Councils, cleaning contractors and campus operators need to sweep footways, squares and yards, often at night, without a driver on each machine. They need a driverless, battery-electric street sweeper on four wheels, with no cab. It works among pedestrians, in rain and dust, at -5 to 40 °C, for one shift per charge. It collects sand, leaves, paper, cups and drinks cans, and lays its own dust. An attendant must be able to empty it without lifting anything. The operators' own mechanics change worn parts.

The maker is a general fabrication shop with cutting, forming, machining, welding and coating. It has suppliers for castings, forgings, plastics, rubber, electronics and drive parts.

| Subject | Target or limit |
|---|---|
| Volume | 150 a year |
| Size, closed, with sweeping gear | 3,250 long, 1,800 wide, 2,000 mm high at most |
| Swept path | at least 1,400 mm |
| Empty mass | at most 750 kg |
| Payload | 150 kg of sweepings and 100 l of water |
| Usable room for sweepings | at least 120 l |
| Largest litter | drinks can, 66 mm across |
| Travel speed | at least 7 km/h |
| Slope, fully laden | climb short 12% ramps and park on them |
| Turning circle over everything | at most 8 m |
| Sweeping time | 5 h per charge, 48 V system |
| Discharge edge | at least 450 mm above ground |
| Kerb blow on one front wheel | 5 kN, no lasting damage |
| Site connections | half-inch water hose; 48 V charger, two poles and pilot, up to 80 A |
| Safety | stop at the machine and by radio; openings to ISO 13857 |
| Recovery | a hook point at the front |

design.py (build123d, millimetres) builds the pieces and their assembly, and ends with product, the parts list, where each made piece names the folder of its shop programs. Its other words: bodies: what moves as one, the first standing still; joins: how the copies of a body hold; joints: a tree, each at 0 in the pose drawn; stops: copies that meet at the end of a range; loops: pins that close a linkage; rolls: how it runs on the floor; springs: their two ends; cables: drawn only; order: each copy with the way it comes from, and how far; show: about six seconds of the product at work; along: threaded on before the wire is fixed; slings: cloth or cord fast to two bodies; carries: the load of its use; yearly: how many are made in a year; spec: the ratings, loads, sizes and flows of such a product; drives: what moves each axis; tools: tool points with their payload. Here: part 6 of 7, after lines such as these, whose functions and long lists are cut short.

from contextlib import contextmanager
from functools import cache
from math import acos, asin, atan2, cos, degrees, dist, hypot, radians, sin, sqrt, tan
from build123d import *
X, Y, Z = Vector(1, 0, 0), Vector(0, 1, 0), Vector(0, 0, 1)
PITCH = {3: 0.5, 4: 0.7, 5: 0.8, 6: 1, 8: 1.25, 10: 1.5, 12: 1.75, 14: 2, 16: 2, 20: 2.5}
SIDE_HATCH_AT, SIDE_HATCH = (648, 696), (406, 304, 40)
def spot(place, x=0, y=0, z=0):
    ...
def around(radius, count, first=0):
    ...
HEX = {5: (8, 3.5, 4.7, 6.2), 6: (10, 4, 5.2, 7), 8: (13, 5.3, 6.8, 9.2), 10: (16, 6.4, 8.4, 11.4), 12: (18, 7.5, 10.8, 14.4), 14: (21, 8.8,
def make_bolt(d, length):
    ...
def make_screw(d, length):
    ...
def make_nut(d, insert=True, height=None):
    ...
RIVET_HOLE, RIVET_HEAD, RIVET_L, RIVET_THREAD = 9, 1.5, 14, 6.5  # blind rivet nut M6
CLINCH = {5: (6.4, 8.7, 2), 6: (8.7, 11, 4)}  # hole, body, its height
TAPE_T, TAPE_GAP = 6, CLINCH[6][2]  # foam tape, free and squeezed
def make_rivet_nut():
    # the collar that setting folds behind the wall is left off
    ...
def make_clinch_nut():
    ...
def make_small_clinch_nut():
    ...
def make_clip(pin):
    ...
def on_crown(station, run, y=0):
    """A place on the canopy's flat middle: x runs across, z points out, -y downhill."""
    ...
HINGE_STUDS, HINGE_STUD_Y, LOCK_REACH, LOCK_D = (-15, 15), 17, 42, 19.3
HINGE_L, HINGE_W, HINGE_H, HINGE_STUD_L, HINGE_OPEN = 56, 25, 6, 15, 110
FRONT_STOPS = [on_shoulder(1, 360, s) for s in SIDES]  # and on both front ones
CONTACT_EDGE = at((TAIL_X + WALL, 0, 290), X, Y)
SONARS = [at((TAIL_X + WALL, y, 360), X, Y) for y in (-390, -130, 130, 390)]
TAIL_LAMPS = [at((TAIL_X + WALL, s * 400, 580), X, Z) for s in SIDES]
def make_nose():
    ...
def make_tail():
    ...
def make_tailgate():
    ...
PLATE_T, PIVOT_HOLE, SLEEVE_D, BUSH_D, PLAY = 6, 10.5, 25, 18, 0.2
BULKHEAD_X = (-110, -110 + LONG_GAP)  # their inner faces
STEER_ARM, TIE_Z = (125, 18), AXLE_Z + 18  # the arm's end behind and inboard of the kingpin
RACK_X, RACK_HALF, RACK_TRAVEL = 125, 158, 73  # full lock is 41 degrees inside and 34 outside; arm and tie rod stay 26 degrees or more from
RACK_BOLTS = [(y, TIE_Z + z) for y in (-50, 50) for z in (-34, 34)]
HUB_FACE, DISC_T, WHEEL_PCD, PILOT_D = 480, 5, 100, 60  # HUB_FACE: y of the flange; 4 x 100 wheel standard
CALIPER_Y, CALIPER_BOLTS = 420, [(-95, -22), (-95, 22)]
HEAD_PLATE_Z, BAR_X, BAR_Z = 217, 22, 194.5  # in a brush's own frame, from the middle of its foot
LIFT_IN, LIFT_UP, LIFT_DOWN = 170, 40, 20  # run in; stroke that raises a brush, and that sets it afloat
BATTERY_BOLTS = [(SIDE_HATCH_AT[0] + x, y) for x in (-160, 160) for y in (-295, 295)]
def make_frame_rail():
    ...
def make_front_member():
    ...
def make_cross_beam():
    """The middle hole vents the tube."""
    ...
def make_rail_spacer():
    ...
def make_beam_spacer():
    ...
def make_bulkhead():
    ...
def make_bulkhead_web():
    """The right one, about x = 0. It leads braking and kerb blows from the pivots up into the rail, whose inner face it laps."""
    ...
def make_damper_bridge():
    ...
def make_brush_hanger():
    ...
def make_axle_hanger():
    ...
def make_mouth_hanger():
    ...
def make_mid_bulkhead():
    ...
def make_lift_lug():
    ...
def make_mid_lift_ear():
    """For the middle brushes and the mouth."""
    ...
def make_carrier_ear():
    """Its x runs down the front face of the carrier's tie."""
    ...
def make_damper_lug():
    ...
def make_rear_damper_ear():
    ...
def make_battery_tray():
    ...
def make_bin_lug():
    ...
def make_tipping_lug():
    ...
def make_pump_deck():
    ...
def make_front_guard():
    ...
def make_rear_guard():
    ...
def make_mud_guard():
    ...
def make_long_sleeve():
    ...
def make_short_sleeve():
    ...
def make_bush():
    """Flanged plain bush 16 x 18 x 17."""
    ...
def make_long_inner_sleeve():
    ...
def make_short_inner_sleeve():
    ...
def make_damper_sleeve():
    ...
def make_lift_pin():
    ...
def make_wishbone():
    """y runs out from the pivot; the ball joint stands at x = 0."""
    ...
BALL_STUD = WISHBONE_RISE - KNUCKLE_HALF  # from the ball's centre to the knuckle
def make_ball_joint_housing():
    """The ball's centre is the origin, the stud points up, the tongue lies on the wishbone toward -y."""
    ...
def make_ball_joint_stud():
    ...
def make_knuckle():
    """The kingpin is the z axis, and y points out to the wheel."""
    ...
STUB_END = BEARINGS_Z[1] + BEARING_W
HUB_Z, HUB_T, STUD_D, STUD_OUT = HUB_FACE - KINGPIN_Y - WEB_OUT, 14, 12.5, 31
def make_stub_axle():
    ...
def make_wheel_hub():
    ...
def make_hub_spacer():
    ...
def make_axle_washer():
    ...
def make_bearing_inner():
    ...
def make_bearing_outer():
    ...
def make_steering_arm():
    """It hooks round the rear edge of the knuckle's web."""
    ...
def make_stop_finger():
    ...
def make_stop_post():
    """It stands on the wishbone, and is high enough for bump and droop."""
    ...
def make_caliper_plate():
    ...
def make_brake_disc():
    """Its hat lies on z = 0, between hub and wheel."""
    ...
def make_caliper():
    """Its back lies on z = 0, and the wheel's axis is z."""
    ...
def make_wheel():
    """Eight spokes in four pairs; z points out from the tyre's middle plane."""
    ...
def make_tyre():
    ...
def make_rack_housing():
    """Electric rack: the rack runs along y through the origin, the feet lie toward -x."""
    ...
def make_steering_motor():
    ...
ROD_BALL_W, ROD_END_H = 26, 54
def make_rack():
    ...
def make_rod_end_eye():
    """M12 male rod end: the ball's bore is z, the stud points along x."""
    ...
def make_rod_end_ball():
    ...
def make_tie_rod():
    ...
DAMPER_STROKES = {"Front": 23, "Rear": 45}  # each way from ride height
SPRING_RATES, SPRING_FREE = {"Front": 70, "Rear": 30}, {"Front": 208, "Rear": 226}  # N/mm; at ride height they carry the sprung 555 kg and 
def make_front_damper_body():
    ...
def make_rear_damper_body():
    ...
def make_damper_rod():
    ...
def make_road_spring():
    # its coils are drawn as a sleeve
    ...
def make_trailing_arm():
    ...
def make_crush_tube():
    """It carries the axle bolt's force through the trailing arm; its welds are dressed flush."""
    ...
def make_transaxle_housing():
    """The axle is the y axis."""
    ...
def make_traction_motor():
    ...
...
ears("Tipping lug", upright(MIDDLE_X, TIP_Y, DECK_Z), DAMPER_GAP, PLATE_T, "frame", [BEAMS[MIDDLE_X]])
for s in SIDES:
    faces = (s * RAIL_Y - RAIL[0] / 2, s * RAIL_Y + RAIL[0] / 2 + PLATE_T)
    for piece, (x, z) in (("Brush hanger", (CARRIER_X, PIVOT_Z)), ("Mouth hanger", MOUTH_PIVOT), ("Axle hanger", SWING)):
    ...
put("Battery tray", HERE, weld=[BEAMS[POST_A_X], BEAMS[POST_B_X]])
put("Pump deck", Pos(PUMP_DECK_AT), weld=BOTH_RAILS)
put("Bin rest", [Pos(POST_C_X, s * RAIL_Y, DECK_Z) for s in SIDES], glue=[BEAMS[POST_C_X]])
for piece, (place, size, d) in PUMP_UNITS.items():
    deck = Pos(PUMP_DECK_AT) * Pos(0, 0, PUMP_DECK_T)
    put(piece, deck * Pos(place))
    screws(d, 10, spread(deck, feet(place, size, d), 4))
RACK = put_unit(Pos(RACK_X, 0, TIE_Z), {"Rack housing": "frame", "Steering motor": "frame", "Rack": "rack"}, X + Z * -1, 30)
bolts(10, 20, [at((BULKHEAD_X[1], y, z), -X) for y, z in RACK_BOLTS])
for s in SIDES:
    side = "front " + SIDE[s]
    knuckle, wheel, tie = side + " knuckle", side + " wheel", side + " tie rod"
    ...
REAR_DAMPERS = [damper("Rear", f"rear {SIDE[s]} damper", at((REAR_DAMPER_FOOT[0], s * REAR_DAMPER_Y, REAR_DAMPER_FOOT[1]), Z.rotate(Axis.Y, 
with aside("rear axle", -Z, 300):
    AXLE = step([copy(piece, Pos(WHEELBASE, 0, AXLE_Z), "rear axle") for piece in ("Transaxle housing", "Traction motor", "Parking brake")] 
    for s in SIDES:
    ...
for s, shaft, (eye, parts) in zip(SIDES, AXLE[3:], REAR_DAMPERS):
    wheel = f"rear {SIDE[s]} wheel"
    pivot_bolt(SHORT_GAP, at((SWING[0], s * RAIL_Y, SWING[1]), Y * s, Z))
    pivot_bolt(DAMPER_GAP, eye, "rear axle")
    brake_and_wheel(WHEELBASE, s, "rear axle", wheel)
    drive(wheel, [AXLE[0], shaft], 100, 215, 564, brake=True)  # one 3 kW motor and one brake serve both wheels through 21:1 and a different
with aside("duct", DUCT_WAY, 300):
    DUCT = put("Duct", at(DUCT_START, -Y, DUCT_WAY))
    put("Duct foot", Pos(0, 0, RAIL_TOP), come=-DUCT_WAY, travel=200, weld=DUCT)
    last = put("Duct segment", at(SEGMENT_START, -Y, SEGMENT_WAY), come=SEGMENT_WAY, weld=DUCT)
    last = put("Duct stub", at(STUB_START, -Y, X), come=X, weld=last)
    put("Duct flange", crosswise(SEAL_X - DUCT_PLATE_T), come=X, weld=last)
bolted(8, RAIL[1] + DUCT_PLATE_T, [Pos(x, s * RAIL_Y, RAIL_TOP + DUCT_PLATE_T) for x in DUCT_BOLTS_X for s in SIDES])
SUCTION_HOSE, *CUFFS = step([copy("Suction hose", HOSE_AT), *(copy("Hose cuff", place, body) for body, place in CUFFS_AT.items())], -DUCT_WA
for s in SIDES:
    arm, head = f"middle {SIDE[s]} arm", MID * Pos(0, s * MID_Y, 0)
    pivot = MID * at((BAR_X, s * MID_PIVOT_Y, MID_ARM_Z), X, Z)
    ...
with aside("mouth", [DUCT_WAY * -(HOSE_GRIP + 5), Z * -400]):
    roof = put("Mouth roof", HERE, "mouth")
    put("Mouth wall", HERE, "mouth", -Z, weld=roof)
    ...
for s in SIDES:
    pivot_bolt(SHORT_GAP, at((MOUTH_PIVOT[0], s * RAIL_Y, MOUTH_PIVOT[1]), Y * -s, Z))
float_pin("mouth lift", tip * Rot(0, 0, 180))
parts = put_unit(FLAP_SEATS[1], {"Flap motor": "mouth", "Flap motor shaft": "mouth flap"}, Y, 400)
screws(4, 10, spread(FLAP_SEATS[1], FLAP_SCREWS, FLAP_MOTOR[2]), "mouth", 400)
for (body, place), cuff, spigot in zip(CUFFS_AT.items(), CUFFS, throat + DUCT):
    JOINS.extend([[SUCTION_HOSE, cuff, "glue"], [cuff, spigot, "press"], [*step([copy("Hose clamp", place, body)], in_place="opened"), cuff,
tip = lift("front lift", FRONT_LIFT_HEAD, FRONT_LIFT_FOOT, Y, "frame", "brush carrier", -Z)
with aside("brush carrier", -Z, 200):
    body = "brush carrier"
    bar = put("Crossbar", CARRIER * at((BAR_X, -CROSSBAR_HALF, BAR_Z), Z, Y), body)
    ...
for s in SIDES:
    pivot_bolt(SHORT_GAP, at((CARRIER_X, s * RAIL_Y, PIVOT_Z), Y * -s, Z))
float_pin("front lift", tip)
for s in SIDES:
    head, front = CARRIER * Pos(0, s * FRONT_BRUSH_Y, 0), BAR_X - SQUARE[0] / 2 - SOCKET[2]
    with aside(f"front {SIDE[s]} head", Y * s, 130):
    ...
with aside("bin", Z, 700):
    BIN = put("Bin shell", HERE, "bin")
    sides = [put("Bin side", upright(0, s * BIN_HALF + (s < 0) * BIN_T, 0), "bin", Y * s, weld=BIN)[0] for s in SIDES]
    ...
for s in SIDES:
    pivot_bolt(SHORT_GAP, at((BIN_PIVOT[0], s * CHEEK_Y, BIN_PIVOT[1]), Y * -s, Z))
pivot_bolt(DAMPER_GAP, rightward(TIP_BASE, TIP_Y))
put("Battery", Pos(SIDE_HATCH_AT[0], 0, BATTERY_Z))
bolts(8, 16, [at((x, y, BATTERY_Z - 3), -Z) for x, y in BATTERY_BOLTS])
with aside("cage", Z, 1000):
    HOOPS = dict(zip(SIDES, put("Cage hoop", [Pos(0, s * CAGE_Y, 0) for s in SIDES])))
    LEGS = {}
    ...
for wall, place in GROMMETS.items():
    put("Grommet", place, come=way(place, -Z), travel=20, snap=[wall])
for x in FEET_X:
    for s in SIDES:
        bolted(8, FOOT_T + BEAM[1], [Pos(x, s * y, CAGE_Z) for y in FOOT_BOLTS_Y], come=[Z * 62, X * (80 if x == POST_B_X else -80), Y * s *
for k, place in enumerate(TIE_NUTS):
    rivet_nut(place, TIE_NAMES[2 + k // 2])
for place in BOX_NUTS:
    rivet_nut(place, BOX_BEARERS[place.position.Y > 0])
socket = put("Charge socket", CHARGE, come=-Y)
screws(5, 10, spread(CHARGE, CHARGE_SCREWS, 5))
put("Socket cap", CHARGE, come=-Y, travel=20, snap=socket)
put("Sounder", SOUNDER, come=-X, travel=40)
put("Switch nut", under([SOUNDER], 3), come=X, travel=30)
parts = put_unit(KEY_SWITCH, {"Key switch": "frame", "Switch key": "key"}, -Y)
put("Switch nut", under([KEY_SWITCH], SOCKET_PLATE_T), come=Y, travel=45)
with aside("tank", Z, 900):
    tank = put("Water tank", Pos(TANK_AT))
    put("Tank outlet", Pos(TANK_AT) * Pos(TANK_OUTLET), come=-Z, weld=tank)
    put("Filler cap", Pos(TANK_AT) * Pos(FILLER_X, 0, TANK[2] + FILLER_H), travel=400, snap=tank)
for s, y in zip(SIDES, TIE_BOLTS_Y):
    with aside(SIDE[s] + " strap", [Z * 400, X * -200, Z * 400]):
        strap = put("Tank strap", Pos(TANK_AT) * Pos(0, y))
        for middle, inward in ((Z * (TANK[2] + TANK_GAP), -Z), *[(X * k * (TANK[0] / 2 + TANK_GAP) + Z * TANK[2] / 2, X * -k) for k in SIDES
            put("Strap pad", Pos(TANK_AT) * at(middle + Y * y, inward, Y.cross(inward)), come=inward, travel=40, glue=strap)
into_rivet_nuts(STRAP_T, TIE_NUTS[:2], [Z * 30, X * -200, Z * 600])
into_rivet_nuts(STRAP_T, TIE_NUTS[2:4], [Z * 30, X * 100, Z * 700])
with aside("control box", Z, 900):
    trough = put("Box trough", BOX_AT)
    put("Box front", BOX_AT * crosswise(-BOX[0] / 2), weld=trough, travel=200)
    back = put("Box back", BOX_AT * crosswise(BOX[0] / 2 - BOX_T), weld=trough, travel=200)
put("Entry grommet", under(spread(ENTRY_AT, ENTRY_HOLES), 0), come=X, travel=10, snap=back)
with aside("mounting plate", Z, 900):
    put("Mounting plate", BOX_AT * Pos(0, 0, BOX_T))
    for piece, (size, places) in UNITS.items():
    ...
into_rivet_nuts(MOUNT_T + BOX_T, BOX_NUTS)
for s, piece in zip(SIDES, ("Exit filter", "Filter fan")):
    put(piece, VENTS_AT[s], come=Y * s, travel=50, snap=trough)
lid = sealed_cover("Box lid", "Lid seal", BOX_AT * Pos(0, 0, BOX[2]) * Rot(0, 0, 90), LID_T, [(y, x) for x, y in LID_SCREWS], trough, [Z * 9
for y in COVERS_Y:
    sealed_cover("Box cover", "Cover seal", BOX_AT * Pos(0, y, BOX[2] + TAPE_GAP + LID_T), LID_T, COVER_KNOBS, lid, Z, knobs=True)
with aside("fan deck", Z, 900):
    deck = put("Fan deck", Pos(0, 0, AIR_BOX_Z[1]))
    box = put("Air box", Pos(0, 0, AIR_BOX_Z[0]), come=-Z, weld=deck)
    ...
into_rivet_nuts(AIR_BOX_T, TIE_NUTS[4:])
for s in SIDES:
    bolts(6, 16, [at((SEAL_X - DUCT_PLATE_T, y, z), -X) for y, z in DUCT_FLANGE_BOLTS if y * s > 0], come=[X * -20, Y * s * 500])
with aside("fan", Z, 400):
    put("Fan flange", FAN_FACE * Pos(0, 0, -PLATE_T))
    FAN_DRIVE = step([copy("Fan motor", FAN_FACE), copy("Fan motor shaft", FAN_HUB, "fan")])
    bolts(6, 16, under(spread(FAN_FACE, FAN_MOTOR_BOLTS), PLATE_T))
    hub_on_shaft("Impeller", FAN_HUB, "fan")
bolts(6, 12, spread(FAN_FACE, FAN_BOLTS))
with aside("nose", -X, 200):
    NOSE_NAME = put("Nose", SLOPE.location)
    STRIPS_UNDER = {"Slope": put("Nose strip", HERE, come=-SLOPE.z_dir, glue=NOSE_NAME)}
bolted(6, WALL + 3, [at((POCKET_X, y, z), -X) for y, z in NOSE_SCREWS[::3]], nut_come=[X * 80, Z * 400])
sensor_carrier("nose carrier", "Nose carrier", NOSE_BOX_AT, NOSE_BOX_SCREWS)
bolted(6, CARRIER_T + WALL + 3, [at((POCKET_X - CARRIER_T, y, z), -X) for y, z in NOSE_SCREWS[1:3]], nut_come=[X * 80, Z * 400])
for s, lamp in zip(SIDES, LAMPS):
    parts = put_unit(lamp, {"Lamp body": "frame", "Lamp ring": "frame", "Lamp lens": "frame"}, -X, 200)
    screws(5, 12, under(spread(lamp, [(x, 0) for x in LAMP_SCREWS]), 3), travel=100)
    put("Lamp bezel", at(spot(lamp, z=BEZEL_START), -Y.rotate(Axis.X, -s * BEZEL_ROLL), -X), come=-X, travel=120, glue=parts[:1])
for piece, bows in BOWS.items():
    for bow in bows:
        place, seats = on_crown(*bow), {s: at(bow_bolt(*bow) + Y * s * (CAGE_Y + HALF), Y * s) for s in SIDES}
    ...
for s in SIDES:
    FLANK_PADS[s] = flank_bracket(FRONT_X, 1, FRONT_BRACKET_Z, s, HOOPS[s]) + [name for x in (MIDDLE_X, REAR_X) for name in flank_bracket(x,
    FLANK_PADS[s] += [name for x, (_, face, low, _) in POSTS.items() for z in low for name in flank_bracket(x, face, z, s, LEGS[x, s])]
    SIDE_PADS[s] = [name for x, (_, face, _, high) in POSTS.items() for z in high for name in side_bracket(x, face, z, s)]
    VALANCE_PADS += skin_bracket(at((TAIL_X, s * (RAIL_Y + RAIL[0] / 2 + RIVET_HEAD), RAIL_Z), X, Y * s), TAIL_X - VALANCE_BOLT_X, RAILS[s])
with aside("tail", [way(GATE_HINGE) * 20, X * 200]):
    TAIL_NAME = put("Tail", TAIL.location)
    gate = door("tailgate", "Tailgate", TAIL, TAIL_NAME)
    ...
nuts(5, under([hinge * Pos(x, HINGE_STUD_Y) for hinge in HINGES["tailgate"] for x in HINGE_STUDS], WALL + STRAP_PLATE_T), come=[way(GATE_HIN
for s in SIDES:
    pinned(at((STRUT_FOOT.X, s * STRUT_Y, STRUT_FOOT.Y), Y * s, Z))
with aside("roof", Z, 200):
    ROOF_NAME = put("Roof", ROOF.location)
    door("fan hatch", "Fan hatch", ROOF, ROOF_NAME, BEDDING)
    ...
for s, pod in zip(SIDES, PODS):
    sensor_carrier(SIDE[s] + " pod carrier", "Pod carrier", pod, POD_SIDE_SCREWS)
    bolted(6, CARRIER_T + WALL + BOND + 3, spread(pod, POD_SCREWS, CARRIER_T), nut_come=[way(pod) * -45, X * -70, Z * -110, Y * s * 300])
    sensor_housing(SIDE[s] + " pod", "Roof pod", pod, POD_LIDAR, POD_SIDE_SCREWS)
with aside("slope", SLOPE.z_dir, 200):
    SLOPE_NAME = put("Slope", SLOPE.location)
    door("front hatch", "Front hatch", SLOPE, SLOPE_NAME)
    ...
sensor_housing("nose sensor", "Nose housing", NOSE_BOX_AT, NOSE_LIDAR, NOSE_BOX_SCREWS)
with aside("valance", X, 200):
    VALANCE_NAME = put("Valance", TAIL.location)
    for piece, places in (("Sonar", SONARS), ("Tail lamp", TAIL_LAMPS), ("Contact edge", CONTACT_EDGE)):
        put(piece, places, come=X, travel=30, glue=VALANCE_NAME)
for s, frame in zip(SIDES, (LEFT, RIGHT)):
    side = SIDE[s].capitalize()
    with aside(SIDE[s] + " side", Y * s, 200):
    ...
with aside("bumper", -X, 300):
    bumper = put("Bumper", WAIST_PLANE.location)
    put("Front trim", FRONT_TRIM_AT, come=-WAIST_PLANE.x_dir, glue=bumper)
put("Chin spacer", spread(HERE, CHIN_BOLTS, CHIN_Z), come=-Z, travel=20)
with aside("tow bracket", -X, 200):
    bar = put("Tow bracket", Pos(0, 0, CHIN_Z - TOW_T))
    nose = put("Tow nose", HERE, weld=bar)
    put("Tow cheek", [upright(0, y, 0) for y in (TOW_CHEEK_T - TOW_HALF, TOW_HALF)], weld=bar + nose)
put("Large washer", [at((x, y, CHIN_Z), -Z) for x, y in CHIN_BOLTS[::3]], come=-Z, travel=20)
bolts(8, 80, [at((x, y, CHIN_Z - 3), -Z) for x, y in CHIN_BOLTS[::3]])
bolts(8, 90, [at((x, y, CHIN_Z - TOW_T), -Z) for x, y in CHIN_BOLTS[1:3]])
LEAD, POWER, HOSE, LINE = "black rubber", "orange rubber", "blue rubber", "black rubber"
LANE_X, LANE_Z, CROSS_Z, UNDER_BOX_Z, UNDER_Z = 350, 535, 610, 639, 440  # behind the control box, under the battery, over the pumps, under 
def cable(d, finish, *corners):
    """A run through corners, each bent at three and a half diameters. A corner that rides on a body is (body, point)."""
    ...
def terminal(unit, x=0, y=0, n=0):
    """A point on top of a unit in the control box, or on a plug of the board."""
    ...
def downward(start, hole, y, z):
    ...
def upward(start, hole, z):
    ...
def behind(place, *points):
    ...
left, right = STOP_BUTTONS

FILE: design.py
cable(6, LEAD, *downward(terminal("Safety relay", 30, 0), 25, 379, LANE_Z), (1860, 379, LANE_Z), (1900, 345, 780), *behind(right, (0, 4, -80), (0, 4, -46)))
cable(5, LEAD, *behind(right, (0, -4, -46), (0, -4, -70)), (2045, 352, 700), (2045, 352, 425), (2075, 280, 385), (2075, 0, 385), *behind(CONTACT_EDGE, (3, 0, -40), (3, 0, 0)))
cable(5, LEAD, *behind(CONTACT_EDGE, (-2.5, 0, 0), (-2.5, 0, -35)), (2075, -150, 385), (2075, -280, 385), (2045, -352, 425), (2045, -352, 700), *behind(left, (0, 0, -70), (0, 0, -46)))
left, right = FRONT_STOPS
cable(5, LEAD, *upward(terminal("Safety relay", -30, 14), 46, 900), (330, 352, 900), *behind(right, (0, 4, -80), (0, 4, -46)))
under_bow = behind(on_crown(*BOWS["Slope"][0]), (-330, 0, -56), (-145, 0, -19), (145, 0, -19), (330, 0, -56))  # it crosses along the slope's lower bow
cable(5, LEAD, *behind(right, (0, -4, -46), (0, -4, -80)), *under_bow, *behind(left, (0, -4, -80), (0, -4, -46)))
cable(5, LEAD, *downward(terminal("Safety relay", 45, 10), 31, 353, LANE_Z - 12), (1120, 353, LANE_Z - 12), (1200, 340, LANE_Z - 12), (1880, 340, LANE_Z - 12), (1880, 340, 372), (1880, -90, 372), (2050, -90, 372), *behind(DOOR_SENSOR, (0, 0, 45), (0, 0, 13)))
cable(4, LEAD, *downward(terminal("Board", "rear"), 42, 345, LANE_Z), (1950, 345, LANE_Z), *behind(TAIL_LAMPS[1], (2.3, 0, -68), (2.3, 0, 0)))
cable(4, LEAD, *behind(TAIL_LAMPS[1], (-2.3, 0, 0), (-2.3, 0, -62)), (2058, 380, 400), (2058, -380, 400), *behind(TAIL_LAMPS[0], (0, 0, -62), (0, 0, 0)))
cable(4, LEAD, *downward(terminal("Board", "sonar"), 18, 368, LANE_Z), (1900, 368, LANE_Z), (1900, 380, 360), spot(SONARS[-1], 3, 0, -24))
for a, b in zip(SONARS, SONARS[1:]):
    cable(4, LEAD, *behind(a, (4, 0, -24), (4, 0, -50)), *behind(b, (-4, 0, -50), (-4, 0, -24)))

SPIN = {f"{row} {side} brush": 1080 for row in ("front", "middle") for side in SIDE.values()} | {"mouth wheel": 1720, "fan": 4320}
LIFTS = ("front lift", "middle left lift", "middle right lift", "mouth lift")


def gear(stroke):
    """All four lifts at a stroke; what they would push under the road goes into their slots."""
    return {name: stroke for name in LIFTS} | {name + " float.slide": max(0, -stroke) for name in LIFTS}


SHOW = [
    {"light": True, "move": {**gear(LIFT_UP), "steering": 60}, "seconds": 1},
    {"move": {"steering": -60}, "seconds": 0.8},
    {"move": {**gear(0), "steering": 0}, "seconds": 0.8},
    {"move": gear(-LIFT_DOWN), "seconds": 0.4},
    {"move": {"roll": 1200, **SPIN, "mouth flap": FLAP_OPEN}, "seconds": 3, "steady": True},
    {"move": {"mouth flap": 0, "tailgate lock 1": 90}, "seconds": 0.3},
    {"move": {"left strut": STRUT_RUN}, "seconds": 1},
    {"move": {"tip": TIP_CLEAR}, "seconds": 0.6},
    {"move": {key: 90 for key in DUMP_KEYS}, "seconds": 0.3},
    {"move": {"tip": TIP_STROKE, "dump door": BIN_TIP}, "seconds": 1.2},
]


# ================================================================ Pieces


def made(material, finish, names):
    return {name: {"folder": name.lower().replace(" ", "_"), "material": material, "finish": finish} for name in names.split(", ")}


def bought(name, finish, material, grams, *threads):
    return {"bought": name, "finish": finish, "material": material, "grams": grams, **({"threads": [t for group in threads for t in group]} if threads else {})}


def thread(d, starts, run, male=False, pitch=None):
    return [{"male": male, "d": d, "pitch": pitch or PITCH[d], "from": xyz(p), "to": xyz(Vector(p) + run)} for p in starts]


def level(points, z):
    return [(x, y, z) for x, y in points]


STEEL, BLACK, ZINC, DARK = "mild steel S235", "black paint", "zinc steel", "black plastic"
BALL_JOINT, ROD_END, RACK_UNIT = "bolt-on suspension ball joint, M12 stud", "rod end M12, male", "steering actuator 4 kN: motor 48 V 400 W, worm gear, rack and angle sensor"
TRANSAXLE = "transaxle with motor 48 V 3 kW, 21:1 gears, differential, encoder, 24 V spring brake 32 N m and a differential lock that closes with the brake"
ROAD_WHEEL, WHEEL_BEARING = "cast aluminium wheel 11 x 4.5, 4 x 100, cone seats, with tubeless tyre 450 x 130", "sealed ball bearing 6205-2RS"
GEARMOTOR, ACTUATOR = "brushless gear motor 48 V 150 W, 30:1, IP65", f"linear actuator 24 V 1500 N, stroke {LIFT_UP + LIFT_DOWN}, self-locking, with limit switches, IP66"
TIPPING_UNIT, FAN_UNIT = f"linear actuator 48 V 4500 N, stroke {TIP_STROKE}, self-locking, with CAN drive, safe torque off and limit switches, IP66", "brushless motor 48 V 1.8 kW 4000 rpm"
GAS_SPRING, BUFFER_UNIT = f"gas spring 8/18, stroke {STRUT_STROKE}, length {STRUT_OUT}, 100 N, with eyes for 10 mm pins", "rubber buffer mount 20 x 20 M6, stud 18 mm and tapped hole"
HOSE_UNIT = f"suction hose {DUCT_D} mm with cuffs, abrasion-proof rubber on a wire spiral"
SMALL_WHEEL, WELD_HINGE, FOAM_SEAL = "polyurethane wheel 80 x 32 with sealed ball bearings, for a 10 mm bolt", "stainless weld-on hinge 80 mm with stop", f"self-adhesive EPDM foam seal, {SEAL_FREE} x {SEAL_FREE}"
TORQUE_HINGE, CAM_LOCK, HEADLAMP = "torque hinge 56 x 50, 4 N m, with M5 studs", "cam lock 19 mm, quarter turn", "LED headlamp 96 mm with ring light, 24 V 15 W"
KEY_UNIT, TAPE = "key switch 22 mm, off and on, 60 V 1 A", f"self-adhesive EPDM foam tape, {TAPE_T} thick"
FLAP_UNIT, STRAINER_UNIT = "gear motor 24 V 10 W, 2 N m, 20 rpm, with limit switches, IP67", "panel-mount strainer M40, 100 mesh, with screw cap that drains, tails 13 and 8 mm"

PIECES = {
    **made(STEEL, BLACK, "Front member, Cross beam, Rail spacer, Beam spacer, Bulkhead, Bulkhead web, Damper bridge, Mid bulkhead, Brush hanger, Mouth hanger, Axle hanger, Lift lug, Mid lift ear, Rear damper ear, Bin lug, Tipping lug, Battery tray, Pump deck, Front guard, Rear guard, Mud guard"),
    **made(STEEL, BLACK, "Long sleeve, Short sleeve, Damper lug, Caliper plate, Trailing arm, Crush tube"),
    **made(STEEL, BLACK, "Crossbar, Carrier arm, Carrier tie, Carrier ear, Head socket, Motor plate, Guard hoop, Mid arm"),
    **made(STEEL, BLACK, "Mouth roof, Mouth wall, Mouth arm, Mouth fork, Mouth tie, Throat, Flap plate, Flap ear, Front clamp, Side clamp, End clamp, Duct, Duct segment, Duct stub, Duct foot, Duct flange"),
    **made(STEEL, BLACK, "Cage hoop, Nose post, Front post, Middle post, Rear post, Cage tie, Cage foot, Box bearer, Tank bearer, Nose plate, Socket plate, Pod bracket, Strut lug, Hinge carrier"),
    **made("structural steel S355", "light grey paint", "Tow bracket, Tow nose, Tow cheek"),
    **made(STEEL, ZINC, "Axle washer, Tank strap, Nose carrier, Pod carrier, Skin bracket, Canopy bow, Hinge backing, Shaker frame"),
    **made("structural steel S355", BLACK, "Frame rail, Wishbone, Knuckle, Steering arm, Stop finger, Stop post, Stub axle"),
    **made("steel C45", ZINC, "Long inner sleeve, Short inner sleeve, Damper sleeve, Lift pin, Wheel hub, Hub spacer, Tie rod, Drive hub"),
    **made("stainless steel 304", "stainless steel", "Bin shell, Bin side, Bin deck, Filter guard, Bin top, Bin frame, Bin bearer, Bin cheek, Tipping cheek, Bin sleeve, Tipping pin, Dump door, Dump bar, Dump chute, Inlet riser, Filter door"),
    **made("aluminium 5052-H32", "aluminium", "Fan deck, Air box, Air box floor, Seal plate, Fan scroll, Diffuser wall, Outlet guard, Scroll top, Fan flange, Box trough, Box front, Box back, Box lid, Box cover, Mounting plate, Hinge strap, Lock strap"),
    **made("aluminium 6063-T6", "aluminium", "Tailgate rib, Tailgate bar"),
    **made("aluminium 6063-T6", "polished aluminium", "Left trim, Right trim, Front trim"),
    **made("ASA", "gloss black paint", "Nose, Slope, Front hatch, Roof, Fan hatch, Tail, Tailgate"),
    **made("ASA", "matt black paint", "Left side, Right side"),
    **made("ASA", "silver paint", "Left flank, Right flank, Side hatch, Flap, Bumper, Valance"),
    **made("ASA", DARK, "Striker"),
    **made("ASA", "gloss black paint", "Nose housing, Roof pod, Lidar hood, Camera housing, Camera plinth, Lamp bezel"),
    **made("HDPE", "white plastic", "Water tank"),
    **made("rubber EPDM", "black rubber", "Side skirt, Front skirt, End skirt"),
    **made("FR4", "green", "Controller board"),
    **{piece: {"bought": name} for piece, name in STANDARD.items()},
    "Bearing inner": bought(WHEEL_BEARING, "steel", "steel", 50),
    "Bearing outer": bought(WHEEL_BEARING, "steel", "steel", 78),
    "Bush": bought("flanged plain bush 16 x 18 x 17, PTFE lined", "bronze", "phosphor bronze", 9),
    "Weld nut": bought("weld nut M8", BLACK, "steel", 5, thread(8, [(0, 0, 0)], Z * HEX[8][2])),
    "Rivet nut": bought("blind rivet nut M6, flat head, sheet 0.5-3, steel", ZINC, "steel", 4, thread(6, [(0, 0, RIVET_THREAD - RIVET_L)], Z * -RIVET_THREAD)),
    "Hardened clinch nut": bought("clinch nut M6, hardened stainless steel, for stainless sheet", "stainless steel", "hardened stainless steel", 2.3, thread(6, [(0, 0, CLINCH[6][2])], Z * -(CLINCH[6][2] + 0.9))),
    "Chin spacer": bought("thick washer DIN 6340, 8.4 x 23 x 4", ZINC, "steel", 11),
    "Bracket pad": bought("EPDM pad 40 x 34 x 8, 40 Shore A", "black rubber", "rubber EPDM", 12),
    "Bow pad": bought("EPDM strip 36 x 4, 40 Shore A", "black rubber", "rubber EPDM", 44),
    "Rib pad": bought("EPDM strip 14 x 4, 40 Shore A", "black rubber", "rubber EPDM", 56),
    **{f"{seam} strip": bought(f"self-adhesive EPDM seam tape, {SEAM_STRIP_T} thick, for the {seam.lower()}", "black rubber", "rubber EPDM", grams) for seam, grams in (("Nose", 68), ("Roof", 68), ("Tail", 110))},
    **{f"{hatch} seal": bought(f"self-adhesive EPDM strip 3 x 4, for the {hatch.lower()}", "black rubber", "rubber EPDM", grams) for hatch, grams in (("Front hatch", 24), ("Fan hatch", 23), ("Side hatch", 18), ("Flap", 10))},
    "Tailgate seal": bought("self-adhesive EPDM strip 5 x 4, for the tailgate", "black rubber", "rubber EPDM", 75),
    **{f"{side} eave seal": bought(f"self-adhesive EPDM seam profile with cap, 6 x 11, for the {side.lower()} eave", "black rubber", "rubber EPDM", 110) for side in ("Left", "Right")},
    **{f"{side} waist seal": bought(f"self-adhesive EPDM foam lip seal, for the {side.lower()} waist", "black foam", "foam", 70) for side in ("Left", "Right")},
    "Large washer": bought("large washer 8.4 x 30 x 3", ZINC, "steel", 15),
    "Ball joint housing": bought(BALL_JOINT, "blackened steel", "steel", 300),
    "Ball joint stud": bought(BALL_JOINT, "steel", "steel", 130, thread(12, [(0, 0, BALL_STUD + 8)], Z * 20, True)),
    "Rod end eye": bought(ROD_END, ZINC, "steel", 70, thread(12, [(21, 0, 0)], X * (ROD_END_H - 21), True)),
    "Rod end ball": bought(ROD_END, "steel", "steel", 35),
    "Rack housing": bought(RACK_UNIT, "cast aluminium", "aluminium", 3400, thread(10, [(BULKHEAD_X[1] + PLATE_T - RACK_X, y, z - TIE_Z) for y, z in RACK_BOLTS], X * 18)),
    "Steering motor": bought(RACK_UNIT, BLACK, "steel", 2400),
    "Rack": bought(RACK_UNIT, "steel", "steel", 1300),
    **{f"{kind} {part}": bought(f"coil-over damper 260 mm, stroke {2 * stroke}, spring {SPRING_RATES[kind]} N/mm, free length {SPRING_FREE[kind]}", finish, "steel", grams) for kind, stroke in DAMPER_STROKES.items() for part, finish, grams in (("damper body", BLACK, 800), ("damper rod", "chrome", 450), ("spring", BLACK, 900))},
    "Brake disc": bought("brake disc 210 x 6, 4 x 100", "cast iron", "cast iron", 1750),
    "Caliper": bought("hydraulic brake caliper with pads", BLACK, "aluminium", 750, thread(8, level(CALIPER_BOLTS, 0), Z * 17)),
    "Wheel": bought(ROAD_WHEEL, "chrome", "aluminium", 4600),
    "Tyre": bought(ROAD_WHEEL, "black rubber", "rubber", 4200),
    "Transaxle housing": bought(TRANSAXLE, BLACK, "steel", 25000),
    "Traction motor": bought(TRANSAXLE, "cast aluminium", "steel", 14000),
    "Parking brake": bought(TRANSAXLE, ZINC, "steel", 4200),
    "Half shaft": bought(TRANSAXLE, "steel", "steel", 2900, thread(12, level(around(WHEEL_PCD / 2, 4), 6), Z * (STUD_OUT - 6), True, 1.5)),
    "Wheel stud": bought("wheel stud M12 x 1.5 x 45, headed and knurled, 10.9", ZINC, "steel", 50, thread(12, [(0, 0, HUB_T + 2)], Z * (STUD_OUT - 2), True, 1.5)),
    "Wheel nut": bought("wheel nut M12 x 1.5 with 60 degree cone seat", "chrome", "steel", 26, thread(12, [(0, 0, -6)], Z * 18, pitch=1.5)),
    "Brake actuator": bought("electro-hydraulic brake actuator 12 V 200 W, 80 bar", BLACK, "aluminium", 3800),
    "Water pump": bought("diaphragm pump 24 V 40 W, 4 l/min, with pressure switch", DARK, "PP", 1200),
    "Water valve": bought("solenoid valve block 24 V 5 W, four outlets", DARK, "PA6", 350),
    "Lift housing": bought(ACTUATOR, BLACK, "aluminium", 850),
    "Lift rod": bought(ACTUATOR, "stainless steel", "steel", 200),
    "Gearmotor case": bought(GEARMOTOR, BLACK, "steel", 3000, thread(6, level(GEARBOX_BOLTS, HEAD_PLATE_Z), Z * -16)),
    "Gearmotor shaft": bought(GEARMOTOR, "steel", "steel", 180, thread(8, [(0, 0, 1)], Z * 20)),
    "Front brush": bought("conical side brush 460 mm, polypropylene", "#3a3a3a plastic", "PP", 2200),
    "Middle brush": bought("conical side brush 360 mm, polypropylene", "#3a3a3a plastic", "PP", 1400),
    "Nozzle": bought("mist nozzle G1/4, 0.08 l/min", DARK, "PP", 6, thread(13.16, [(0, 0, 0)], Z * 14, True, 1.337)),
    "Nozzle nut": bought("lock nut G1/4", DARK, "PP", 1, thread(13.16, [(0, 0, 0)], Z * 5, pitch=1.337)),
    "Mouth wheel": bought(SMALL_WHEEL, "black rubber", "PA6", 180),
    "Mouth wheel core": bought(SMALL_WHEEL, "stainless steel", "stainless steel 304", 85),
    "Flap motor": bought(FLAP_UNIT, BLACK, "steel", 300),
    "Flap motor shaft": bought(FLAP_UNIT, "steel", "steel", 12),
    "Flap bush": bought("flanged plain bush 8 x 10 x 6, PTFE lined", "bronze", "phosphor bronze", 2),
    "Shoulder screw": bought("shoulder screw 8 x 8, M6", "stainless steel", "stainless steel 304", 10, thread(6, [(0, 0, 0)], Z * -11, True)),
    "Suction hose": bought(HOSE_UNIT, "black rubber", "rubber EPDM", 450),
    "Hose cuff": bought(HOSE_UNIT, "black rubber", "rubber EPDM", 55),
    "Hose clamp": bought("worm-drive hose clamp 130 to 150 mm", "stainless steel", "steel", 50) | {"flexible": True},
    "Tipping housing": bought(TIPPING_UNIT, BLACK, "aluminium", 4300),
    "Tipping rod": bought(TIPPING_UNIT, "stainless steel", "steel", 1300),
    "Bin rest": bought("rubber pad 50 x 50 x 34, 70 Shore A", "black rubber", "rubber EPDM", 100),
    "Dump hinge fork": bought(WELD_HINGE, "stainless steel", "stainless steel 304", 75),
    "Dump hinge eye": bought(WELD_HINGE, "stainless steel", "stainless steel 304", 65),
    "Short lock cam": bought("cam lock tongue 20 mm", ZINC, "steel", 11),
    "Buffer foot": bought(BUFFER_UNIT, ZINC, "steel", 8.6, thread(6, [(0, 0, 0)], Z * -BUFFER_STUD, True)),
    "Buffer rubber": bought(BUFFER_UNIT, "black rubber", "rubber", 5.6),
    "Buffer head": bought(BUFFER_UNIT, ZINC, "steel", 5.8, thread(6, [(0, 0, BUFFER_H)], Z * -6)),
    "Impeller": bought(f"backward-curved impeller {IMPELLER_D} mm, keyed bore 20, balanced to G2.5, 4500 rpm", "aluminium", "aluminium", 1500),
    "Inlet ring": bought(f"spun inlet ring for the {IMPELLER_D} mm impeller", "aluminium", "aluminium", 130),
    "Fan motor": bought(FAN_UNIT, BLACK, "steel", 7400, thread(6, level(FAN_MOTOR_BOLTS, 0), Z * 14)),
    "Fan motor shaft": bought(FAN_UNIT, "steel", "steel", 380, thread(8, [(0, 0, 1)], Z * 20)),
    "Filter": bought("pleated polyester panel filter 400 x 400 x 70, 4 m2", "white plastic", "PP", 1900),
    "Shaker motor": bought("vibration motor 24 V 30 W", "cast aluminium", "steel", 700),
    "Star knob": bought("star knob screw M6 x 8", DARK, "PA6", 14, thread(6, [(0, 0, 0)], Z * -8, True)),
    "Inlet seal": bought(FOAM_SEAL + ", for the bin's inlet", "black foam", "foam", 16),
    "Port seal": bought(FOAM_SEAL + ", for the bin's port", "black foam", "foam", 32),
    "Grommet": bought("cable grommet 7 mm for a 16 mm hole", "black rubber", "rubber EPDM", 2),
    "Entry grommet": bought("membrane grommet for a 20 mm hole, cable 4 to 12, with strain relief, IP67", "black rubber", "rubber EPDM", 3),
    "Dump seal": bought(TAPE + ", 12 wide, for the dump door", "black foam", "foam", 27),
    "Filter seal": bought(TAPE + ", 12 wide, for the filter", "black foam", "foam", 20),
    "Lid seal": bought(TAPE + ", 12 wide", "black foam", "foam", 30),
    "Cover seal": bought(TAPE + ", 12 wide, for the box's covers", "black foam", "foam", 17),
    "Door seal": bought(TAPE + ", 12 wide, for the filter door", "black foam", "foam", 25),
    "Strap pad": bought("self-adhesive EPDM foam pad 200 x 20 x 17", "black foam", "foam", 12),
    "Key switch": bought(KEY_UNIT, DARK, "PA6", 30, thread(22, [(0, 0, 0)], Z * -16, True, 1)),
    "Switch key": bought(KEY_UNIT, "chrome", "zinc", 24),
    "Filler cap": bought("snap-in tank cap 56 mm with float valve, overflow and level probe 5 V", DARK, "LDPE", 140),
    "Fill coupling": bought("bulkhead hose coupling 1/2 in with check valve, M22 x 1", DARK, "PP", 12, thread(22, [(0, 0, 0)], Z * -16, True, 1)),
    "Tank outlet": bought("spin-weld tank elbow, HDPE, with a tail for 13 mm hose", "white plastic", "HDPE", 18),
    "Strainer body": bought(STRAINER_UNIT, DARK, "PP", 42, thread(STRAINER_D, [(0, 0, 0)], Z * -20, True, 1.5), thread(30, [(0, 0, 4)], Z * -16, pitch=1.5)),
    "Strainer cap": bought(STRAINER_UNIT, DARK, "PP", 18, thread(30, [(0, 0, 4)], Z * -14, True, 1.5)),
    "Strainer nut": bought("panel nut M40 x 1.5", DARK, "PA6", 7, thread(STRAINER_D, [(0, 0, 0)], Z * 8, pitch=1.5)),
    "Battery": bought("LiFePO4 battery 48 V 314 Ah (16 cells, 16 kWh) with protection circuit, thermistors, 150 A fuse and a switched charging port with 80 A fuse", "dark grey paint", "steel", 125000, thread(8, [(x - SIDE_HATCH_AT[0], y, 0) for x, y in BATTERY_BOLTS], Z * 16)),
    "Charge socket": bought("charging socket 60 V 80 A, touch-proof, with pilot contact", DARK, "PA6", 260),
    "Socket cap": bought("rubber cap for the charging socket", "black rubber", "rubber EPDM", 20),
    "Filter fan": bought("filter fan 24 V 5 W, 60 m3/h, snap-in for a 92 mm cut-out, IP54", "light grey plastic", "ABS", 260),
    "Exit filter": bought("exit filter, snap-in for a 92 mm cut-out, IP54", "light grey plastic", "ABS", 90),
    "Computer": bought("fanless vehicle computer 12 V 60 W with IMU", BLACK, "aluminium", 1500),
    "Ethernet switch": bought("Ethernet switch 12 V 5 W, eight ports that feed their devices", BLACK, "aluminium", 320),
    "Router": bought("4G router with RTK receiver, 12 V 6 W", BLACK, "aluminium", 260),
    "Safety relay": bought("programmable safety relay 12 V 5 W, two channels, four pairs of safe outputs, with safe Ethernet and watchdog input", "yellow plastic", "PA6", 300),
    "Stop receiver": bought("radio emergency stop receiver 12 V 2 W, two channels", "yellow plastic", "PA6", 160),
    "Low-voltage fuse box": bought("blade fuse box 32 V, two buses of six ways", DARK, "PA6", 190),
    "Motor drive": bought("brushless motor drive 48 V 60 A, CAN, with safe torque off", BLACK, "aluminium", 300),
    "Traction controller": bought("traction controller 48 V 200 A, CAN, with safe torque off", BLACK, "aluminium", 1700),
    "Contactor": bought("main contactor 48 V 250 A with precharge, coil 12 V", DARK, "PA6", 520),
    "Fuse box": bought("fuse box 58 V, eight ways on a bus bar and two apart", DARK, "PA6", 380),
    "Converter 24 V": bought("DC converter 48 to 24 V, 20 A, with remote on and off", "aluminium", "aluminium", 480),
    "Converter 12 V": bought("DC converter 48 to 12 V, 30 A, with remote on and off", "aluminium", "aluminium", 480),
    "Standoff": bought("hexagon standoff M3 x 10, male and female", "brass", "brass", 2, thread(3, [(0, 0, 0)], Z * -4.5, True), thread(3, [(0, 0, STANDOFF_H)], Z * -7)),
    **{f"{colour} {leaf} leaf": bought(f"{TORQUE_HINGE}, {colour.lower()}", colour.lower() + " paint", "zinc", 48, thread(5, [(x, y, 0) for x in HINGE_STUDS], Z * -HINGE_STUD_L, True)) for colour in ("Black", "Silver") for leaf, y in (("frame", HINGE_STUD_Y), ("door", -HINGE_STUD_Y))},
    "Lock barrel": bought(CAM_LOCK, "chrome", "zinc", 18, thread(19, [(0, 0, 0)], Z * -12, True, 1)),
    "Lock plug": bought(CAM_LOCK, "blackened steel", "zinc", 12, thread(5, [(0, 0, -14.6)], Z * 9.6)),
    "Latch barrel": bought(CAM_LOCK + " with escutcheon and wing", BLACK, "zinc", 44, thread(19, [(0, 0, 0)], Z * -12, True, 1)),
    "Latch plug": bought(CAM_LOCK + " with escutcheon and wing", BLACK, "zinc", 60, thread(5, [(0, 0, -14.6)], Z * 9.6)),
    "Lock nut": bought("lock nut M19 x 1", ZINC, "steel", 5, thread(19, [(0, 0, 0)], Z * 4, pitch=1)),
    "Lock cam": bought("cam lock tongue 42 mm", ZINC, "steel", 19),
    "Strut tube": bought(GAS_SPRING, BLACK, "steel", 220),
    "Strut rod": bought(GAS_SPRING, "chrome", "steel", 170),
    "Lidar": bought("solid-state safety lidar 12 V 8 W, PL d, Ethernet, IP67", "gloss black paint", "aluminium", 380),
    "Camera": bought("wide-angle camera 12 V 2 W, IP67", "gloss black paint", "aluminium", 20),
    "Antenna": bought("GNSS and 4G antenna, low profile", "gloss black paint", "ASA", 220),
    "Sounder": bought("warning sounder 24 V 3 W, 100 dB, 22 mm panel mount, IP67", DARK, "PA6", 45, thread(22, [(0, 0, 0)], Z * -16, True, 1)),
    "Contact edge": bought("safety contact edge 26 x 25, self-adhesive, 24 V", "black rubber", "rubber EPDM", 330),
    "Door sensor": bought("coded magnetic safety switch 24 V, IP67", DARK, "PA6", 20),
    "Door magnet": bought("coded magnet for the safety switch", DARK, "PA6", 22),
    "Sonar": bought("ultrasonic sensor 5 V 0.3 W", DARK, "PA6", 14),
    "Level sensor": bought("ultrasonic level switch 5 V 0.3 W, M22 x 1, IP67", DARK, "PA6", 20, thread(22, [(0, 0, 0)], Z * -18, True, 1)),
    "Stop button": bought("emergency stop button 22 mm, two opening contacts, 24 V", "red plastic", "PA6", 50, thread(22, [(0, 0, 0)], Z * -16, True, 1)),
    "Switch nut": bought("panel nut M22 x 1", DARK, "PA6", 3, thread(22, [(0, 0, 0)], Z * 6, pitch=1)),
    "Lamp body": bought(HEADLAMP, BLACK, "aluminium", 420, thread(5, [(x, 0, 0) for x in LAMP_SCREWS], Z * 14)),
    "Lamp ring": bought(HEADLAMP, "#e8e8e8 plastic", "PC", 30),
    "Lamp lens": bought(HEADLAMP, "#181818 plastic", "PC", 35),
    "Strip lamp": bought("LED strip lamp 24 V 3 W, self-adhesive", "#d0503a plastic", "PC", 45),
    "Side marker": bought("LED side marker 24 V 1 W, self-adhesive", "#b0401e plastic", "PC", 18),
    "Tail lamp": bought("LED tail lamp 24 V 3 W, self-adhesive", "#a01818 plastic", "PC", 60),
}
PIECES["Tipping pin"]["threads"] = thread(8, [(0, 0, TIP_END)], Z * -TIP_THREAD)
PIECES["Stub axle"]["threads"] = thread(16, [(0, 0, STUB_END + 2.5)], Z * 26, True)


def copies(piece, part):
    return [place * part for place in PLACES[piece]]


if __name__ == "__main__":
    assembly = Compound(children=[
        *copies("Frame rail", make_frame_rail()),  # Frame rail
        *copies("Front member", make_front_member()),  # Front member
        *copies("Rail spacer", make_rail_spacer()),  # Rail spacer
        *copies("Weld nut", make_nut(8, False)),  # Weld nut
        *copies("Cross beam", make_cross_beam()),  # Cross beam
        *copies("Beam spacer", make_beam_spacer()),  # Beam spacer
        *copies("Bulkhead", make_bulkhead()),  # Bulkhead
        *copies("Bulkhead web", make_bulkhead_web()),  # Bulkhead web
        *copies("Damper bridge", make_damper_bridge()),  # Damper bridge
        *copies("Mid bulkhead", make_mid_bulkhead()),  # Mid bulkhead
        *copies("Lift lug", make_lift_lug()),  # Lift lug

        *copies("Mid lift ear", make_mid_lift_ear()),  # Mid lift ear
        *copies("Tipping lug", make_tipping_lug()),  # Tipping lug
        *copies("Brush hanger", make_brush_hanger()),  # Brush hanger
        *copies("Mouth hanger", make_mouth_hanger()),  # Mouth hanger
        *copies("Axle hanger", make_axle_hanger()),  # Axle hanger
        *copies("Rear damper ear", make_rear_damper_ear()),  # Rear damper ear
        *copies("Bin lug", make_bin_lug()),  # Bin lug
        *copies("Front guard", make_front_guard()),  # Front guard
        *copies("Rear guard", make_rear_guard()),  # Rear guard
        *copies("Mud guard", make_mud_guard()),  # Mud guard
        *copies("Battery tray", make_battery_tray()),  # Battery tray
        *copies("Pump deck", make_pump_deck()),  # Pump deck
        *copies("Bin rest", make_bin_rest()),  # Bin rest
        *copies("Brake actuator", make_brake_actuator()),  # Brake actuator
        *copies("Screw M6x10", make_screw(6, 10)),  # Screw M6x10
        *copies("Water pump", make_water_pump()),  # Water pump
        *copies("Screw M5x10", make_screw(5, 10)),  # Screw M5x10
        *copies("Water valve", make_water_valve()),  # Water valve
        *copies("Rack housing", make_rack_housing()),  # Rack housing
        *copies("Steering motor", make_steering_motor()),  # Steering motor
        *copies("Rack", make_rack()),  # Rack
        *copies("Bolt M10x20", make_bolt(10, 20)),  # Bolt M10x20
        *copies("Front damper body", make_front_damper_body()),  # Front damper body
        *copies("Front damper rod", make_damper_rod()),  # Front damper rod
        *copies("Front spring", make_road_spring()),  # Front spring
        *copies("Damper sleeve", make_damper_sleeve()),  # Damper sleeve
        *copies("Bolt M10x55", make_bolt(10, 55)),  # Bolt M10x55
        *copies("Nut M10", make_nut(10)),  # Nut M10
        *copies("Wishbone", make_wishbone()),  # Wishbone
        *copies("Long sleeve", make_long_sleeve()),  # Long sleeve
        *copies("Bush", make_bush()),  # Bush
        *copies("Long inner sleeve", make_long_inner_sleeve()),  # Long inner sleeve
        *copies("Bolt M10x190", make_bolt(10, 190)),  # Bolt M10x190
        *copies("Damper lug", make_damper_lug()),  # Damper lug
        *copies("Knuckle", make_knuckle()),  # Knuckle
        *copies("Stub axle", make_stub_axle()),  # Stub axle
        *copies("Steering arm", make_steering_arm()),  # Steering arm
        *copies("Caliper plate", make_caliper_plate()),  # Caliper plate
        *copies("Stop finger", make_stop_finger()),  # Stop finger
        *copies("Stop post", make_stop_post()),  # Stop post
        *copies("Ball joint housing", make_ball_joint_housing()),  # Ball joint housing
        *copies("Ball joint stud", make_ball_joint_stud()),  # Ball joint stud
        *copies("Nut M12", make_nut(12)),  # Nut M12
        *copies("Bolt M10x35", make_bolt(10, 35)),  # Bolt M10x35
        *copies("Tie rod", make_tie_rod()),  # Tie rod
        *copies("Jam nut", make_nut(12, False, 6)),  # Jam nut
        *copies("Rod end eye", make_rod_end_eye()),  # Rod end eye
        *copies("Rod end ball", make_rod_end_ball()),  # Rod end ball
        *copies("Bolt M12x55", make_bolt(12, 55)),  # Bolt M12x55
        *copies("Wheel hub", make_wheel_hub()),  # Wheel hub
        *copies("Bearing inner", make_bearing_inner()),  # Bearing inner
        *copies("Bearing outer", make_bearing_outer()),  # Bearing outer
        *copies("Hub spacer", make_hub_spacer()),  # Hub spacer
        *copies("Wheel stud", make_wheel_stud()),  # Wheel stud
        *copies("Axle washer", make_axle_washer()),  # Axle washer
        *copies("Nut M16", make_nut(16)),  # Nut M16
        *copies("Brake disc", make_brake_disc()),  # Brake disc
        *copies("Caliper", make_caliper()),  # Caliper
        *copies("Bolt M8x20", make_bolt(8, 20)),  # Bolt M8x20
        *copies("Wheel", make_wheel()),  # Wheel
        *copies("Tyre", make_tyre()),  # Tyre
        *copies("Wheel nut", make_wheel_nut()),  # Wheel nut
        *copies("Rear damper body", make_rear_damper_body()),  # Rear damper body
        *copies("Rear damper rod", make_damper_rod()),  # Rear damper rod
        *copies("Rear spring", make_road_spring()),  # Rear spring
        *copies("Transaxle housing", make_transaxle_housing()),  # Transaxle housing
        *copies("Traction motor", make_traction_motor()),  # Traction motor
        *copies("Parking brake", make_parking_brake()),  # Parking brake
        *copies("Half shaft", make_half_shaft()),  # Half shaft
        *copies("Trailing arm", make_trailing_arm()),  # Trailing arm
        *copies("Crush tube", make_crush_tube()),  # Crush tube
        *copies("Short sleeve", make_short_sleeve()),  # Short sleeve
        *copies("Short inner sleeve", make_short_inner_sleeve()),  # Short inner sleeve
        *copies("Bolt M10x90", make_bolt(10, 90)),  # Bolt M10x90
        *copies("Bolt M10x65", make_bolt(10, 65)),  # Bolt M10x65
        *copies("Duct", make_duct()),  # Duct
        *copies("Duct foot", make_duct_foot()),  # Duct foot
        *copies("Duct segment", make_duct_segment()),  # Duct segment
        *copies("Duct stub", make_duct_stub()),  # Duct stub
        *copies("Duct flange", make_duct_flange()),  # Duct flange
        *copies("Bolt M8x80", make_bolt(8, 80)),  # Bolt M8x80
        *copies("Nut M8", make_nut(8)),  # Nut M8
        *copies("Suction hose", make_suction_hose()),  # Suction hose
        *copies("Hose cuff", make_hose_cuff()),  # Hose cuff
        *copies("Mid arm", make_mid_arm()),  # Mid arm
        *copies("Motor plate", make_motor_plate()),  # Motor plate
        *copies("Gearmotor case", make_gearmotor_case()),  # Gearmotor case
        *copies("Gearmotor shaft", make_gearmotor_shaft()),  # Gearmotor shaft
        *copies("Bolt M6x16", make_bolt(6, 16)),  # Bolt M6x16
        *copies("Nozzle", make_nozzle()),  # Nozzle
        *copies("Nozzle nut", make_nozzle_nut()),  # Nozzle nut
        *copies("Drive hub", make_drive_hub()),  # Drive hub
        *copies("Large washer", make_large_washer()),  # Large washer
        *copies("Middle brush", make_middle_brush()),  # Middle brush
        *copies("Bolt M8x25", make_bolt(8, 25)),  # Bolt M8x25
        *copies("Lift housing", make_lift_housing()),  # Lift housing
        *copies("Lift rod", make_lift_rod()),  # Lift rod
        *copies("Lift pin", make_lift_pin()),  # Lift pin
        *copies("Clip 8", make_clip(10)),  # Clip 8
        *copies("Mouth roof", make_mouth_roof()),  # Mouth roof
        *copies("Mouth wall", make_mouth_wall()),  # Mouth wall
        *copies("Throat", make_throat()),  # Throat
        *copies("Mouth fork", make_mouth_fork()),  # Mouth fork
        *copies("Mouth arm", make_mouth_arm()),  # Mouth arm
        *copies("Mouth tie", make_mouth_tie()),  # Mouth tie
        *copies("Front skirt", make_front_skirt()),  # Front skirt
        *copies("Front clamp", make_front_clamp()),  # Front clamp
        *copies("Flap plate", make_flap_plate()),  # Flap plate
        *copies("Flap ear", make_flap_ear()),  # Flap ear
        *copies("Flap bush", make_flap_bush()),  # Flap bush
        *copies("Shoulder screw", make_shoulder_screw()),  # Shoulder screw
        *copies("Flap motor", make_flap_motor()),  # Flap motor
        *copies("Flap motor shaft", make_flap_motor_shaft()),  # Flap motor shaft
        *copies("Screw M4x10", make_screw(4, 10)),  # Screw M4x10
        *copies("Bolt M6x20", make_bolt(6, 20)),  # Bolt M6x20
        *copies("Nut M6", make_nut(6)),  # Nut M6
        *copies("End skirt", make_end_skirt()),  # End skirt
        *copies("End clamp", make_end_clamp()),  # End clamp
        *copies("Side skirt", make_side_skirt()),  # Side skirt
        *copies("Side clamp", make_side_clamp()),  # Side clamp
        *copies("Mouth wheel core", make_mouth_wheel_core()),  # Mouth wheel core
        *copies("Mouth wheel", make_mouth_wheel()),  # Mouth wheel
        *copies("Hose clamp", make_hose_clamp()),  # Hose clamp
        *copies("Crossbar", make_crossbar()),  # Crossbar
        *copies("Carrier arm", make_carrier_arm()),  # Carrier arm
        *copies("Carrier tie", make_carrier_tie()),  # Carrier tie
        *copies("Carrier ear", make_carrier_ear()),  # Carrier ear
        *copies("Head socket", make_head_socket()),  # Head socket
        *copies("Guard hoop", make_guard_hoop()),  # Guard hoop
        *copies("Front brush", make_front_brush()),  # Front brush
        *copies("Bolt M8x55", make_bolt(8, 55)),  # Bolt M8x55
        *copies("Bin shell", make_bin_shell()),  # Bin shell
        *copies("Bin side", make_bin_side()),  # Bin side
        *copies("Bin deck", make_bin_deck()),  # Bin deck
        *copies("Clinch nut", make_clinch_nut()),  # Clinch nut
        *copies("Hardened clinch nut", make_clinch_nut()),  # Hardened clinch nut
        *copies("Filter guard", make_filter_guard()),  # Filter guard
        *copies("Bin top", make_bin_top()),  # Bin top
        *copies("Bin frame", make_bin_frame()),  # Bin frame
        *copies("Bin bearer", make_bin_bearer()),  # Bin bearer
        *copies("Bin cheek", make_bin_cheek()),  # Bin cheek
        *copies("Tipping cheek", make_tipping_cheek()),  # Tipping cheek
        *copies("Tipping pin", make_tipping_pin()),  # Tipping pin
        *copies("Dump door", make_dump_door()),  # Dump door
        *copies("Dump bar", make_dump_bar()),  # Dump bar
        *copies("Dump chute", make_dump_chute()),  # Dump chute
        *copies("Inlet riser", make_inlet_riser()),  # Inlet riser
        *copies("Level sensor", make_level_sensor()),  # Level sensor
        *copies("Dump hinge fork", make_dump_hinge_fork()),  # Dump hinge fork
        *copies("Dump hinge eye", make_dump_hinge_eye()),  # Dump hinge eye
        *copies("Bin sleeve", make_bin_sleeve()),  # Bin sleeve
        *copies("Dump seal", make_dump_seal()),  # Dump seal
        *copies("Lock barrel", make_lock_barrel()),  # Lock barrel
        *copies("Lock plug", make_lock_plug()),  # Lock plug
        *copies("Lock nut", make_lock_nut()),  # Lock nut
        *copies("Short lock cam", make_short_lock_cam()),  # Short lock cam
        *copies("Bolt M5x8", make_bolt(5, 8)),  # Bolt M5x8
        *copies("Entry grommet", make_entry_grommet()),  # Entry grommet
        *copies("Filter seal", make_filter_seal()),  # Filter seal
        *copies("Buffer foot", make_buffer_foot()),  # Buffer foot
        *copies("Buffer rubber", make_buffer_rubber()),  # Buffer rubber
        *copies("Buffer head", make_buffer_head()),  # Buffer head
        *copies("Filter", make_filter()),  # Filter
        *copies("Shaker frame", make_shaker_frame()),  # Shaker frame
        *copies("Shaker motor", make_shaker_motor()),  # Shaker motor
        *copies("Star knob", make_star_knob()),  # Star knob
        *copies("Filter door", make_filter_door()),  # Filter door
        *copies("Door seal", make_door_seal()),  # Door seal
        *copies("Bolt M6x8", make_bolt(6, 8)),  # Bolt M6x8
        *copies("Tipping housing", make_tipping_housing()),  # Tipping housing
        *copies("Tipping rod", make_tipping_rod()),  # Tipping rod
        *copies("Battery", make_battery()),  # Battery
        *copies("Bolt M8x16", make_bolt(8, 16)),  # Bolt M8x16
        *copies("Cage hoop", make_cage_hoop()),  # Cage hoop
        *copies("Nose post", make_nose_post()),  # Nose post
        *copies("Front post", make_front_post()),  # Front post
        *copies("Middle post", make_middle_post()),  # Middle post
        *copies("Rear post", make_rear_post()),  # Rear post
        *copies("Cage foot", make_cage_foot()),  # Cage foot
        *copies("Cage tie", make_cage_tie()),  # Cage tie
        *copies("Box bearer", make_box_bearer()),  # Box bearer
        *copies("Tank bearer", make_tank_bearer()),  # Tank bearer
        *copies("Strap pad", make_strap_pad()),  # Strap pad
        *copies("Nose plate", make_nose_plate()),  # Nose plate
        *copies("Socket plate", make_socket_plate()),  # Socket plate
        *copies("Pod bracket", make_pod_bracket()),  # Pod bracket
        *copies("Strut lug", make_strut_lug()),  # Strut lug
        *copies("Grommet", make_grommet()),  # Grommet
        *copies("Bolt M8x60", make_bolt(8, 60)),  # Bolt M8x60
        *copies("Rivet nut", make_rivet_nut()),  # Rivet nut
        *copies("Charge socket", make_charge_socket()),  # Charge socket
        *copies("Socket cap", make_socket_cap()),  # Socket cap
        *copies("Sounder", make_sounder()),  # Sounder
        *copies("Switch nut", make_switch_nut()),  # Switch nut
        *copies("Key switch", make_key_switch()),  # Key switch
        *copies("Switch key", make_switch_key()),  # Switch key
        *copies("Water tank", make_water_tank()),  # Water tank
        *copies("Tank outlet", make_tank_outlet()),  # Tank outlet
        *copies("Filler cap", make_filler_cap()),  # Filler cap
        *copies("Tank strap", make_tank_strap()),  # Tank strap
        *copies("Box trough", make_box_trough()),  # Box trough
        *copies("Box front", make_box_front()),  # Box front
        *copies("Box back", make_box_back()),  # Box back
        *copies("Mounting plate", make_mounting_plate()),  # Mounting plate
        *copies("Computer", make_unit("Computer")),  # Computer
        *copies("Ethernet switch", make_unit("Ethernet switch")),  # Ethernet switch
        *copies("Router", make_unit("Router")),  # Router
        *copies("Safety relay", make_unit("Safety relay")),  # Safety relay
        *copies("Stop receiver", make_unit("Stop receiver")),  # Stop receiver
        *copies("Motor drive", make_unit("Motor drive")),  # Motor drive
        *copies("Low-voltage fuse box", make_unit("Low-voltage fuse box")),  # Low-voltage fuse box
        *copies("Traction controller", make_unit("Traction controller")),  # Traction controller
        *copies("Contactor", make_unit("Contactor")),  # Contactor
        *copies("Fuse box", make_unit("Fuse box")),  # Fuse box
        *copies("Converter 24 V", make_unit("Converter 24 V")),  # Converter 24 V
        *copies("Converter 12 V", make_unit("Converter 12 V")),  # Converter 12 V
        *copies("Screw M4x8", make_screw(4, 8)),  # Screw M4x8
        *copies("Standoff", make_standoff()),  # Standoff
        *copies("Controller board", make_controller_board()),  # Controller board
        *copies("Screw M3x6", make_screw(3, 6)),  # Screw M3x6
        *copies("Bolt M6x25", make_bolt(6, 25)),  # Bolt M6x25
        *copies("Exit filter", make_exit_filter()),  # Exit filter
        *copies("Filter fan", make_filter_fan()),  # Filter fan
        *copies("Box lid", make_box_lid()),  # Box lid
        *copies("Lid seal", make_lid_seal()),  # Lid seal
        *copies("Box cover", make_box_cover()),  # Box cover
        *copies("Cover seal", make_cover_seal()),  # Cover seal
        *copies("Fan deck", make_fan_deck()),  # Fan deck
        *copies("Air box", make_air_box()),  # Air box
        *copies("Air box floor", make_air_box_floor()),  # Air box floor
        *copies("Seal plate", make_seal_plate()),  # Seal plate
        *copies("Fan scroll", make_fan_scroll()),  # Fan scroll
        *copies("Diffuser wall", make_diffuser_wall()),  # Diffuser wall
        *copies("Inlet ring", make_inlet_ring()),  # Inlet ring
        *copies("Outlet guard", make_outlet_guard()),  # Outlet guard
        *copies("Scroll top", make_scroll_top()),  # Scroll top
        *copies("Inlet seal", make_inlet_seal()),  # Inlet seal
        *copies("Port seal", make_port_seal()),  # Port seal
        *copies("Fan flange", make_fan_flange()),  # Fan flange
        *copies("Fan motor", make_fan_motor()),  # Fan motor
        *copies("Fan motor shaft", make_fan_motor_shaft()),  # Fan motor shaft
        *copies("Impeller", make_impeller()),  # Impeller
        *copies("Bolt M6x12", make_bolt(6, 12)),  # Bolt M6x12
        *copies("Nose", make_nose()),  # Nose
        *copies("Nose strip", make_nose_strip()),  # Nose strip
        *copies("Nose carrier", make_nose_carrier()),  # Nose carrier
        *copies("Small clinch nut", make_small_clinch_nut()),  # Small clinch nut
        *copies("Lamp body", make_lamp_body()),  # Lamp body
        *copies("Lamp ring", make_lamp_ring()),  # Lamp ring
        *copies("Lamp lens", make_lamp_lens()),  # Lamp lens
        *copies("Screw M5x12", make_screw(5, 12)),  # Screw M5x12
        *copies("Lamp bezel", make_lamp_bezel()),  # Lamp bezel
        *copies("Canopy bow", make_canopy_bow()),  # Canopy bow
        *copies("Bow pad", make_bow_pad()),  # Bow pad
        *copies("Skin bracket", make_skin_bracket()),  # Skin bracket
        *copies("Bracket pad", make_bracket_pad()),  # Bracket pad
        *copies("Tail", make_tail()),  # Tail
        *copies("Striker", make_striker()),  # Striker
        *copies("Tailgate", make_tailgate()),  # Tailgate
        *copies("Black frame leaf", make_hinge_frame_leaf()),  # Black frame leaf
        *copies("Black door leaf", make_hinge_door_leaf()),  # Black door leaf
        *copies("Hinge backing", make_hinge_backing()),  # Hinge backing
        *copies("Nut M5", make_nut(5)),  # Nut M5
        *copies("Lock cam", make_lock_cam()),  # Lock cam
        *copies("Tail strip", make_tail_strip()),  # Tail strip
        *copies("Rib pad", make_rib_pad()),  # Rib pad
        *copies("Tailgate rib", make_tailgate_rib()),  # Tailgate rib
        *copies("Tailgate bar", make_tailgate_bar()),  # Tailgate bar
        *copies("Hinge strap", make_hinge_strap()),  # Hinge strap

        *copies("Lock strap", make_lock_strap()),  # Lock strap
